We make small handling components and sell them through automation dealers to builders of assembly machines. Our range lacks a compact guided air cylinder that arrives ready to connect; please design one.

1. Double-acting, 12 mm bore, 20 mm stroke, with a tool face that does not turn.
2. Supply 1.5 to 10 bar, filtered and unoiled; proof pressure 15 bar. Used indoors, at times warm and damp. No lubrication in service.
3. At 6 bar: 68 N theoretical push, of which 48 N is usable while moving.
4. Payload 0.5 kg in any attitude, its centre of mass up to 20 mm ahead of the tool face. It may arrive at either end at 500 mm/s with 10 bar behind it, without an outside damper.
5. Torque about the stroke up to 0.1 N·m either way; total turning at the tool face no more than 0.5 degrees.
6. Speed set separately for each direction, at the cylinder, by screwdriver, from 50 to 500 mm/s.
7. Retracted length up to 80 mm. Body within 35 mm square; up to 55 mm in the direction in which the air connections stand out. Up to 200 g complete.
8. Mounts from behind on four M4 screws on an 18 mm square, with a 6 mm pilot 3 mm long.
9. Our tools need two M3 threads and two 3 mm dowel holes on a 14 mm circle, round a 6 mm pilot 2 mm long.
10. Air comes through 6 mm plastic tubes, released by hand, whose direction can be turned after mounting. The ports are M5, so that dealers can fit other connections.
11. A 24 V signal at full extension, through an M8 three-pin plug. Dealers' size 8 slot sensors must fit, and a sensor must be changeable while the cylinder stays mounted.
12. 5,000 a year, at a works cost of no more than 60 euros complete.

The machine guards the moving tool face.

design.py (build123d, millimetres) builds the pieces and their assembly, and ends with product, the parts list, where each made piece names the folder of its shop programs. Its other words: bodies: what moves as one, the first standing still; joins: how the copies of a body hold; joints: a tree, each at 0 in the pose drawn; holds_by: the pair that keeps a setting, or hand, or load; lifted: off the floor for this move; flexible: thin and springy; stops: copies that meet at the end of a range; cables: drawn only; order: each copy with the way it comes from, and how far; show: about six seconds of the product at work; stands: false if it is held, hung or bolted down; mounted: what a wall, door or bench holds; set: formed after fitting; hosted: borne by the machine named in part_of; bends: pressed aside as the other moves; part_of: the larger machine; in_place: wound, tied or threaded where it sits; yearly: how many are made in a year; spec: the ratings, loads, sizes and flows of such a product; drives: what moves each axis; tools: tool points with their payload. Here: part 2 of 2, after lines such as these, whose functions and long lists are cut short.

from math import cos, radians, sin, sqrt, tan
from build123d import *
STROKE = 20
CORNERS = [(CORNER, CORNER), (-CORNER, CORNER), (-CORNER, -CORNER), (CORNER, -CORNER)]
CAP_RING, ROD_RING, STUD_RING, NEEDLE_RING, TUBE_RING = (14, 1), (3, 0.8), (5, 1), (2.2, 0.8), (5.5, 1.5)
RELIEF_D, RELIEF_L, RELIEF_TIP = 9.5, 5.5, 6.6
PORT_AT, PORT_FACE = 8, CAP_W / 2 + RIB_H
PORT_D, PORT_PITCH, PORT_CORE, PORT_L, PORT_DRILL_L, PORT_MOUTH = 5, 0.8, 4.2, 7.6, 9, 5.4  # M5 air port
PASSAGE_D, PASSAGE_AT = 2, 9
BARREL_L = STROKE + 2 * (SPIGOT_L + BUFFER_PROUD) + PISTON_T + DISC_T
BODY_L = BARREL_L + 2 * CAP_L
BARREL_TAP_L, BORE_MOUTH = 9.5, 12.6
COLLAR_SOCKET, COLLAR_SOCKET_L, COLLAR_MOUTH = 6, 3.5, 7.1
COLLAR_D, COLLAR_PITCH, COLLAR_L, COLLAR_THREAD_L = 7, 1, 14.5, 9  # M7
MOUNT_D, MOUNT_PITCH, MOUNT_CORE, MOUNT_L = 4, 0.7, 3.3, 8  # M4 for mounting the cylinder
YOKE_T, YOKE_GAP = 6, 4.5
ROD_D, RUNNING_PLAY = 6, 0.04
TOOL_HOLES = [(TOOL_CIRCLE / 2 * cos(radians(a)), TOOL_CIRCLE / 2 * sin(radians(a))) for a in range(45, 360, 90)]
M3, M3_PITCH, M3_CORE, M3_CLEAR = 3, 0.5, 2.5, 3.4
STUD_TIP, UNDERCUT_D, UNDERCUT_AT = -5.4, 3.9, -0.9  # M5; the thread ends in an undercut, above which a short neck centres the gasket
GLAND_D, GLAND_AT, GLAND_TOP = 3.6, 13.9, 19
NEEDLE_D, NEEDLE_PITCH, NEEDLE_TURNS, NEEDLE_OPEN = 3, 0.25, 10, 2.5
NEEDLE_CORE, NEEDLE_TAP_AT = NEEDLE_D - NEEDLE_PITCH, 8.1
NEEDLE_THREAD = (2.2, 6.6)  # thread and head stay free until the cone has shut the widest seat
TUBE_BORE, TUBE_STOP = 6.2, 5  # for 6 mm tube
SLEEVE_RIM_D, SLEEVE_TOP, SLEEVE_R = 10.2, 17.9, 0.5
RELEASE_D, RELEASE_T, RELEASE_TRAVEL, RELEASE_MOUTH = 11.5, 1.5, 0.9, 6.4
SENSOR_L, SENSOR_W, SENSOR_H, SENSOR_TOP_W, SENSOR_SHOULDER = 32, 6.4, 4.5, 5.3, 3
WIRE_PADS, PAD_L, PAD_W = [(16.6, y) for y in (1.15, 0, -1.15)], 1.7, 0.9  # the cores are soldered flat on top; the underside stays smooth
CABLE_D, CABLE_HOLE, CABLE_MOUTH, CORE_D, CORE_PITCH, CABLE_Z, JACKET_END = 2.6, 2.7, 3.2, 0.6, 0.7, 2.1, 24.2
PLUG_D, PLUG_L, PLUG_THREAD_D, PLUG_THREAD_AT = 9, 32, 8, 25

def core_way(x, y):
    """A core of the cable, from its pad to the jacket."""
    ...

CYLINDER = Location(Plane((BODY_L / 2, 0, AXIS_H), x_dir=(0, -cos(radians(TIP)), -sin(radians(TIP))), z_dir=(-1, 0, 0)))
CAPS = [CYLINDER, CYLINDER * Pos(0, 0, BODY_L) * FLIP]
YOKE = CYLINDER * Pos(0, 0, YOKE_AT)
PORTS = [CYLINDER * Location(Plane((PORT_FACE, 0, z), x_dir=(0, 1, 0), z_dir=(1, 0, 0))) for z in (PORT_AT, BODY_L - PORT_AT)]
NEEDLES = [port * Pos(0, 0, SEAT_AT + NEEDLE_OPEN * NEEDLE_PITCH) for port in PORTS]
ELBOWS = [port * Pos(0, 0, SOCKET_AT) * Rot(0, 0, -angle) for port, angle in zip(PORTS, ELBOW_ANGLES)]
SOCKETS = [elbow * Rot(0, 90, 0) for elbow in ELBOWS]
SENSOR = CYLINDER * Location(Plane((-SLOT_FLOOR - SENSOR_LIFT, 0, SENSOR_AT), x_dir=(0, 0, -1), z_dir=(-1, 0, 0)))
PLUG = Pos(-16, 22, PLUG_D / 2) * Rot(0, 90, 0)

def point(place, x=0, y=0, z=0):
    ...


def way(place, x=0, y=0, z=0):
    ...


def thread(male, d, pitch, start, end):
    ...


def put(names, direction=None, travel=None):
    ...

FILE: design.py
def run(points, first, last):
    """A cable's points, each with the direction from the one before to the one after."""
    ways = [first, *(list(((Vector(b) - Vector(p)).normalized() + (Vector(p) - Vector(a)).normalized()).normalized()) for a, p, b in zip(points, points[1:], points[2:])), last]
    return [["frame", list(p), w] for p, w in zip(points, ways)]


def valve_steps(n):
    """Valve n is built aside with greased seals, its rim rolled in over the needle; then it is screwed into its port with 1.2 N m."""
    out, tube = way(PORTS[n - 1], z=1), way(SOCKETS[n - 1], z=1)
    back = way(PORTS[n - 1], z=-1)
    return [
        {"group": f"needle {n}", "steps": [put(f"Needle-{n}"), put(f"Needle O-ring-{n}", out, 4)]},
        {"group": f"elbow {n}", "steps": [put(f"Elbow-{n}"), put(f"Tube seal-{n}", tube, 10), put(f"Grip ring-{n}", tube, 8), put(f"Sleeve-{n}", tube, 8), put(f"Release ring-{n}", tube, 10)]},
        {"group": f"valve {n}", "steps": [
            put(f"Valve stud-{n}"), put(f"@needle {n}", out, 16), put(f"Stud O-ring-{2 * n}", back, 18), put(f"Check seal-{n}", back, 12), put(f"Stud O-ring-{2 * n - 1}", back, 8),
            put(f"@elbow {n}", back, 20), put(f"Port washer-{n}", back, 6)]},
        put(f"@valve {n}", out, 6),
    ]


FORWARD, BACKWARD = way(CYLINDER, z=1), way(CYLINDER, z=-1)
VALVES = {1: "rear", 2: "front"}
PORT_THREAD = thread(False, PORT_D, PORT_PITCH, (PORT_FACE, 0, PORT_AT), (PORT_FACE - PORT_L, 0, PORT_AT))
COLLAR_THREAD = thread(True, COLLAR_D, COLLAR_PITCH, (0, 0, -COLLAR_L), (0, 0, COLLAR_THREAD_L - COLLAR_L))
FLOOR, GAP_X = CABLE_D / 2, -(BODY_L + YOKE_GAP) / 2
CABLE_WAY = [
    point(SENSOR, JACKET_END, 0, CABLE_Z), point(SENSOR, SENSOR_L, 0, CABLE_Z), (17, 12, 22.4), (22, 15, 23.8), (27, 21, 26.5), (35, 26, 27.5), (45, 25, 26.5),
    (56, 12, 20), (58, -4, 15), (56, -21, 9.5), (52, -38, 4), (44, -47, 2.5), (32, -51, 3), (12, -55, 6.5), (-3, -56, 9.5), (-18, -55, 11), (-33, -48, 11), (-45, -37, 8), (-47, -29, 5),
    (-44.5, -22.5, 3), (-39, -17.5, 1.5), (-33.5, -12.5, FLOOR), (GAP_X, -6.5, FLOOR), (GAP_X, 0, FLOOR), (GAP_X, 14, FLOOR), (-20, 34, FLOOR), (0, 42, FLOOR), (22, 46, FLOOR), (36, 47, FLOOR),
    (46, 41, FLOOR), (50, 28, FLOOR), (48, 2, FLOOR), (42, -16, 1.5), (31, -33, 2.5), (18, -41, 4.5), (3, -43, 7), (-12, -39, 9), (-25, -32, 9.5), (GAP_X, -21, 7.5), (GAP_X, -8, PLUG_D / 2),
    (GAP_X, 7, PLUG_D / 2), (-27, 18, PLUG_D / 2), point(PLUG),
]

product = {
    "name": "Guided compact pneumatic cylinder 12 x 20 with flow valves and slot sensor",
    "yearly": 5000,
    "pieces": {
        "Barrel": {"folder": "barrel", "material": "aluminium 6063-T6", "finish": "anodised aluminium",
                   "threads": [thread(False, COLLAR_D, COLLAR_PITCH, (x, y, a), (x, y, b)) for x, y in CORNERS for a, b in ((0, BARREL_TAP_L), (BARREL_L, BARREL_L - BARREL_TAP_L))]},
        "Rear cap": {"folder": "rear_cap", "material": "aluminium 6063-T6", "finish": "anodised aluminium", "threads": [PORT_THREAD]},
        "Front cap": {"folder": "front_cap", "material": "aluminium 6063-T6", "finish": "anodised aluminium", "threads": [PORT_THREAD]},
        "Yoke": {"folder": "yoke", "material": "aluminium 6061-T6", "finish": "anodised aluminium",
                 "threads": [thread(False, M3, M3_PITCH, (x, y, YOKE_T), (x, y, 0)) for x, y in TOOL_HOLES[1::2]]},
        "Collar screw": {"folder": "collar_screw", "material": "stainless steel 304", "finish": "#a39f99 stainless steel",
                         "threads": [COLLAR_THREAD, thread(False, MOUNT_D, MOUNT_PITCH, (0, 0, RELIEF_L - COLLAR_SOCKET_L), (0, 0, RELIEF_L - COLLAR_SOCKET_L - MOUNT_L))]},
        "Guide screw": {"folder": "guide_screw", "material": "stainless steel 304", "finish": "#a39f99 stainless steel", "threads": [COLLAR_THREAD]},
        "Piston rod": {"folder": "piston_rod", "material": "stainless steel 303", "finish": "polished stainless steel"},
        "Guide rod": {"folder": "guide_rod", "material": "stainless steel 304", "finish": "polished stainless steel"},
        "Piston": {"folder": "piston", "material": "aluminium 6061-T6", "finish": "aluminium"},
        "Piston disc": {"folder": "piston_disc", "material": "aluminium 6061-T6", "finish": "aluminium"},
        "Guide ring": {"folder": "guide_ring", "material": "acetal (POM)", "finish": "white plastic"},
        "Piston seal": {"folder": "piston_seal", "material": "rubber NBR", "finish": "black rubber"},
        "Rod seal": {"folder": "rod_seal", "material": "TPU", "finish": "#2a62b8 rubber"},
        "Buffer": {"folder": "buffer", "material": "TPU", "finish": "#d8c27a rubber"},
        "Valve stud": {"folder": "valve_stud", "material": "brass CW617N", "finish": "#8f877e nickel", "set": True,
                       "threads": [thread(True, PORT_D, PORT_PITCH, (0, 0, STUD_TIP), (0, 0, UNDERCUT_AT)), thread(False, NEEDLE_D, NEEDLE_PITCH, (0, 0, GLAND_AT), (0, 0, NEEDLE_TAP_AT))]},
        "Needle": {"folder": "needle", "material": "brass C360", "finish": "brass", "threads": [thread(True, NEEDLE_D, NEEDLE_PITCH, (0, 0, NEEDLE_THREAD[0]), (0, 0, NEEDLE_THREAD[1]))]},
        "Check seal": {"folder": "check_seal", "material": "rubber NBR", "finish": "black rubber"},
        "Elbow": {"folder": "elbow", "material": "zinc", "finish": "#a3a48f zinc"},
        "Sleeve": {"folder": "sleeve", "material": "brass C360", "finish": "nickel"},
        "Grip ring": {"folder": "grip_ring", "material": "stainless spring steel 301", "finish": "stainless steel", "flexible": True},
        "Release ring": {"folder": "release_ring", "material": "PA6", "finish": "#1b7ad6 plastic", "flexible": True},
        "Sensor housing": {"folder": "sensor_housing", "material": "PA6", "finish": "black plastic"},
        "Sensor board": {"folder": "sensor_board", "material": "FR4", "finish": "green plastic"},
        "Rod bush": {"bought": "sintered bronze plain bush 6 x 8 x 4", "material": "sintered bronze", "finish": "bronze", "grams": 0.6},
        "Guide bush": {"bought": "wrapped bronze plain bush with PTFE lining, ISO 3547, 4 x 5.5 x 6", "material": "phosphor bronze", "finish": "bronze", "grams": 0.5},
        "Ring magnet": {"bought": "sintered NdFeB ring magnet N35H, 11.5 x 8 x 1.5, axially poled", "material": "magnet", "finish": "nickel", "grams": 0.6},
        "Port washer": {"bought": "gasket for M5 fittings, stainless steel faced with NBR, 5.1 x 8 x 0.8", "material": "stainless steel 304", "finish": "black rubber", "grams": 0.15},
        **{name: {"bought": f"ORING {bore}x{cord}", "material": "rubber NBR"} for name, (bore, cord) in
           {"Cap O-ring": CAP_RING, "Rod O-ring": ROD_RING, "Stud O-ring": STUD_RING, "Needle O-ring": NEEDLE_RING, "Tube seal": TUBE_RING}.items()},
        "Piston nut": {"bought": "ISO10511 M3"},
        "Rod screw": {"bought": "ISO7380 M3x6"},
        "Yoke screw": {"bought": "ISO4762 M3x5"},
        "Sensor screw": {"bought": "ISO4026 M2x4"},
        "Sensor insert": {"bought": "INSERT M2x3"},
        "Potting": {"bought": "clear polyurethane potting resin", "material": "resin", "finish": "clear", "grams": 0.2},
        "Cable ferrule": {"bought": "tinned copper crimp ferrule 3.2 x 3 for 2.6 mm cable", "material": "copper", "finish": "tin", "grams": 0.06},
        "Light pipe": {"bought": "light pipe 1.5 x 1.6", "material": "PC", "finish": "clear", "grams": 0.01},
        "Plug": {"bought": "M8 plug, 3 pins, 30 V 3 A, moulded on its cable", "material": "PVC", "finish": "black plastic", "grams": 5, "hosted": True,
                 "threads": [thread(True, PLUG_THREAD_D, 1, (0, 0, PLUG_L), (0, 0, PLUG_THREAD_AT))]},
    },
    "bodies": {
        "frame": ["Barrel-1"],
        "slide": ["Piston rod-1", "Rod O-ring-1", "Piston-1", "Piston seal-1", "Ring magnet-1", "Guide ring-1", "Piston disc-1", "Piston nut-1",
                  "Yoke-1", "Guide rod-1", "Guide rod-2", "Rod screw-1", "Yoke screw-1", "Yoke screw-2"],
        **{f"{side} elbow": [f"Elbow-{n}", f"Tube seal-{n}", f"Grip ring-{n}", f"Sleeve-{n}"] for n, side in VALVES.items()},
        **{f"{side} needle": [f"Needle-{n}", f"Needle O-ring-{n}"] for n, side in VALVES.items()},
        **{f"{side} release ring": [f"Release ring-{n}"] for n, side in VALVES.items()},
    },
    # Collar, guide, rod and yoke screws go in with medium thread locker, for which no join stands here
    "joins": [
        ["Rod bush-1", "Front cap-1", "press"], ["Buffer-1", "Rear cap-1", "snap"], ["Buffer-2", "Front cap-1", "snap"], ["Rod seal-1", "Front cap-1", "snap"],
        ["Ring magnet-1", "Piston-1", "glue"],
        *[[f"Guide bush-{n}", f"Guide screw-{n}", "press"] for n in (1, 2)],
        *[[f"Sleeve-{n}", f"Elbow-{n}", "press"] for n in VALVES],
        ["Sensor insert-1", "Sensor housing-1", "press"],  # melted in with a hot tip
        ["Light pipe-1", "Sensor housing-1", "glue"], ["Potting-1", "Sensor housing-1", "glue"], ["Potting-1", "Sensor board-1", "glue"], ["Potting-1", "Cable ferrule-1", "glue"],
    ],
    "joints": [
        {"name": "stroke", "type": "slide", "on": "frame", "moves": "slide", "at": point(CYLINDER, z=BODY_L), "axis": FORWARD, "range": [0, STROKE]},
        *[{"name": f"{side} swivel", "type": "hinge", "on": "frame", "moves": f"{side} elbow", "at": point(ELBOWS[n - 1]), "axis": way(PORTS[n - 1], z=1),
           "holds_by": [f"Stud O-ring-{2 * n}", f"Elbow-{n}"], "lifted": True} for n, side in VALVES.items()],
        *[{"name": f"{side} throttle", "type": "screw", "on": "frame", "moves": f"{side} needle", "at": point(NEEDLES[n - 1]), "axis": way(PORTS[n - 1], z=1), "pitch": NEEDLE_PITCH,
           "range": [-360 * NEEDLE_OPEN, 360 * (NEEDLE_TURNS - NEEDLE_OPEN)], "holds_by": [f"Needle O-ring-{n}", f"Valve stud-{n}"]} for n, side in VALVES.items()],
        # A finger pushes the release ring in, and the grip ring's teeth push it back as its spring
        *[{"name": f"{side} release", "type": "slide", "on": f"{side} elbow", "moves": f"{side} release ring", "at": point(SOCKETS[n - 1], z=SLEEVE_TOP), "axis": way(SOCKETS[n - 1], z=-1),
           "range": [0, RELEASE_TRAVEL], "holds_by": "hand"} for n, side in VALVES.items()],
    ],
    "stops": [
        {"joint": "stroke", "at": 0, "between": ["Piston disc-1", "Buffer-1"]},
        {"joint": "stroke", "at": STROKE, "between": ["Piston-1", "Buffer-2"]},
        *[{"joint": f"{side} throttle", "at": 360 * turns, "between": [f"Needle-{n}", f"Valve stud-{n}"]} for n, side in VALVES.items() for turns in (-NEEDLE_OPEN, NEEDLE_TURNS - NEEDLE_OPEN)],
        *[{"joint": f"{side} release", "at": at, "between": [f"Release ring-{n}", f"Sleeve-{n}"]} for n, side in VALVES.items() for at in (0, RELEASE_TRAVEL)],
    ],
    "bends": [[f"Grip ring-{n}", f"Release ring-{n}"] for n in VALVES],
    # Air on 113 mm2 pushes 68 N at 6 bar and 113 N at 10 bar; on 85 mm2 it pulls only 51 N and 85 N
    "drives": [{"joint": "stroke", "by": ["Barrel-1", "Piston-1"], "rated": 68, "peak": 113, "speed": 500}],
    # Payload and slide arrive at full speed with 0.066 J. With the air's push at 10 bar a buffer (90 Shore A) takes 0.17 J: it gives 0.9 of its 1 mm, at 470 N.
    # The gap behind the yoke closes to 4.5 mm, and the machine guards it.
    "tools": [{"on": "Yoke-1", "at": point(YOKE, z=YOKE_T), "payload_kg": 0.5}],
    # Air: 1.5 to 10 bar from the machine's 5/2 valve by two 6 mm tubes. The rear port extends, the front port retracts; the machine's stop dumps the supply.
    # Electrics: one rail, 24 V DC (10 to 30 V), fused at 0.2 A in the machine's controller, through the M8 plug and the three-core cable.
    # Brown (pin 1) feeds the reed contact, black (pin 4) takes the switched 24 V to the controller's input, blue (pin 3) is 0 V for LED and diode.
    "cables": [
        {"d": CABLE_D, "finish": "#2b2e32 rubber", "through": run(CABLE_WAY, way(SENSOR, x=1), way(PLUG, z=1))},
        *[{"d": CORE_D, "finish": f"{colour} plastic", "through": [["frame", point(SENSOR, *end), way(SENSOR, x=1)] for end in core_way(*pad)]}
          for colour, pad in zip(("black", "brown", "blue"), WIRE_PADS)],
    ],
    "order": [
        put("Barrel-1"),
        {"group": "piston head", "steps": [put("Piston-1"), put("Piston seal-1", FORWARD, 5), put("Ring magnet-1", BACKWARD, 6), put("Guide ring-1", BACKWARD, 4)]},
        {"group": "piston", "steps": [
            put("Piston rod-1"), put("Rod O-ring-1", BACKWARD, 15), put("@piston head", BACKWARD, 15), put("Piston disc-1", BACKWARD, 8), put("Piston nut-1", BACKWARD, 6)]},
        # Bore, rods, guide ring and the grooves of the lip seals are greased for life with pneumatic cylinder grease
        put("@piston", FORWARD, 36),
        {"group": "rear cap", "steps": [put("Rear cap-1"), put("Cap O-ring-1", FORWARD, 4), put("Buffer-1", FORWARD, 4)]},
        put("@rear cap", BACKWARD, 6),
        put("Collar screw-1, Collar screw-2, Collar screw-3, Collar screw-4", BACKWARD, 22),
        {"group": "front cap", "steps": [put("Front cap-1"), put("Rod bush-1", FORWARD, 10), put("Rod seal-1", FORWARD, 6), put("Cap O-ring-2", BACKWARD, 4), put("Buffer-2", BACKWARD, 4)]},
        put("@front cap", FORWARD, 24),
        put("Collar screw-5, Collar screw-6", FORWARD, 22),
        *[step for n in (1, 2) for step in ({"group": f"guide {n}", "steps": [put(f"Guide screw-{n}"), put(f"Guide bush-{n}", FORWARD, 12)]}, put(f"@guide {n}", FORWARD, 22))],
        {"group": "yoke", "steps": [put("Yoke-1"), put("Guide rod-1, Guide rod-2", BACKWARD, 4), put("Yoke screw-1, Yoke screw-2", FORWARD, 12)]},
        put("@yoke", FORWARD, 44),
        put("Rod screw-1", FORWARD, 14),  # the two yoke screws are tightened only now, retracted, with a spanner on the rods' flats
        *valve_steps(1),
        *valve_steps(2),
        # The cable comes with its plug; it is threaded in, crimped in its ferrule and soldered to the board before the resin is poured
        {"group": "sensor", "steps": [
            put("Sensor housing-1"), put("Sensor insert-1", way(SENSOR, z=-1), 4), put("Light pipe-1", way(SENSOR, z=1), 4),
            put("Cable ferrule-1", way(SENSOR, z=-1), 5), put("Sensor board-1", way(SENSOR, z=-1), 4), {"put": ["Potting-1"], "in_place": "poured"}]},
        put("@sensor", FORWARD, 55),  # through the yoke's slot, as on the mounted cylinder
        put("Sensor screw-1", way(SENSOR, z=1), 8),
        put("Plug-1", [0, 0, 1], 40),
    ],
    "show": [
        {"move": {"stroke": STROKE}, "seconds": 0.5},
        {"light": True, "seconds": 0.5},
        {"light": False, "move": {"stroke": 0}, "seconds": 0.5},
        {"move": {"front throttle": -540, "rear throttle": -540, "front swivel": 30, "rear swivel": 12}, "seconds": 1},
        {"move": {"stroke": STROKE}, "seconds": 1},
        {"light": True, "seconds": 0.5},
        {"light": False, "move": {"stroke": 0}, "seconds": 1},
        {"move": {"front throttle": 0, "rear throttle": 0, "front swivel": 0, "rear swivel": 0}, "seconds": 1},
    ],
    "stands": False,
    "mounted": [f"Collar screw-{n}" for n in range(1, 5)],
    "part_of": "handling machine",
    "spec": {
        "grams": 170,
        "volts": 24,
        "mates": [["Rear cap-1", "M5"], ["Front cap-1", "M5"], ["Collar screw-1", "M4"], ["Yoke-1", "M3"], ["Plug-1", "M8x1"]],
        "loads": [{"in": "Barrel-1", "bar": 10}, {"on": "Yoke-1", "newtons": 113, "way": BACKWARD, "at": point(YOKE, z=YOKE_T)}],
        "work": [{"drive": "stroke", "by": "fluid", "out": "stroke", "travel": STROKE, "newtons": 48, "rated": 68}],
        # The exhaust, which the needle shuts; the other way, supply air lifts the check seal's lip.
        "flows": [{"of": "air", "bar": 10, "in": point(CAPS[n - 1], z=PASSAGE_AT, x=ROD_D / 2 + 1.5), "out": point(SOCKETS[n - 1], z=TUBE_STOP + 1),
                   "open": {f"{side} throttle": 360 * (NEEDLE_TURNS - NEEDLE_OPEN)}, "shut": {f"{side} throttle": -360 * NEEDLE_OPEN}} for n, side in VALVES.items()],
    },
}
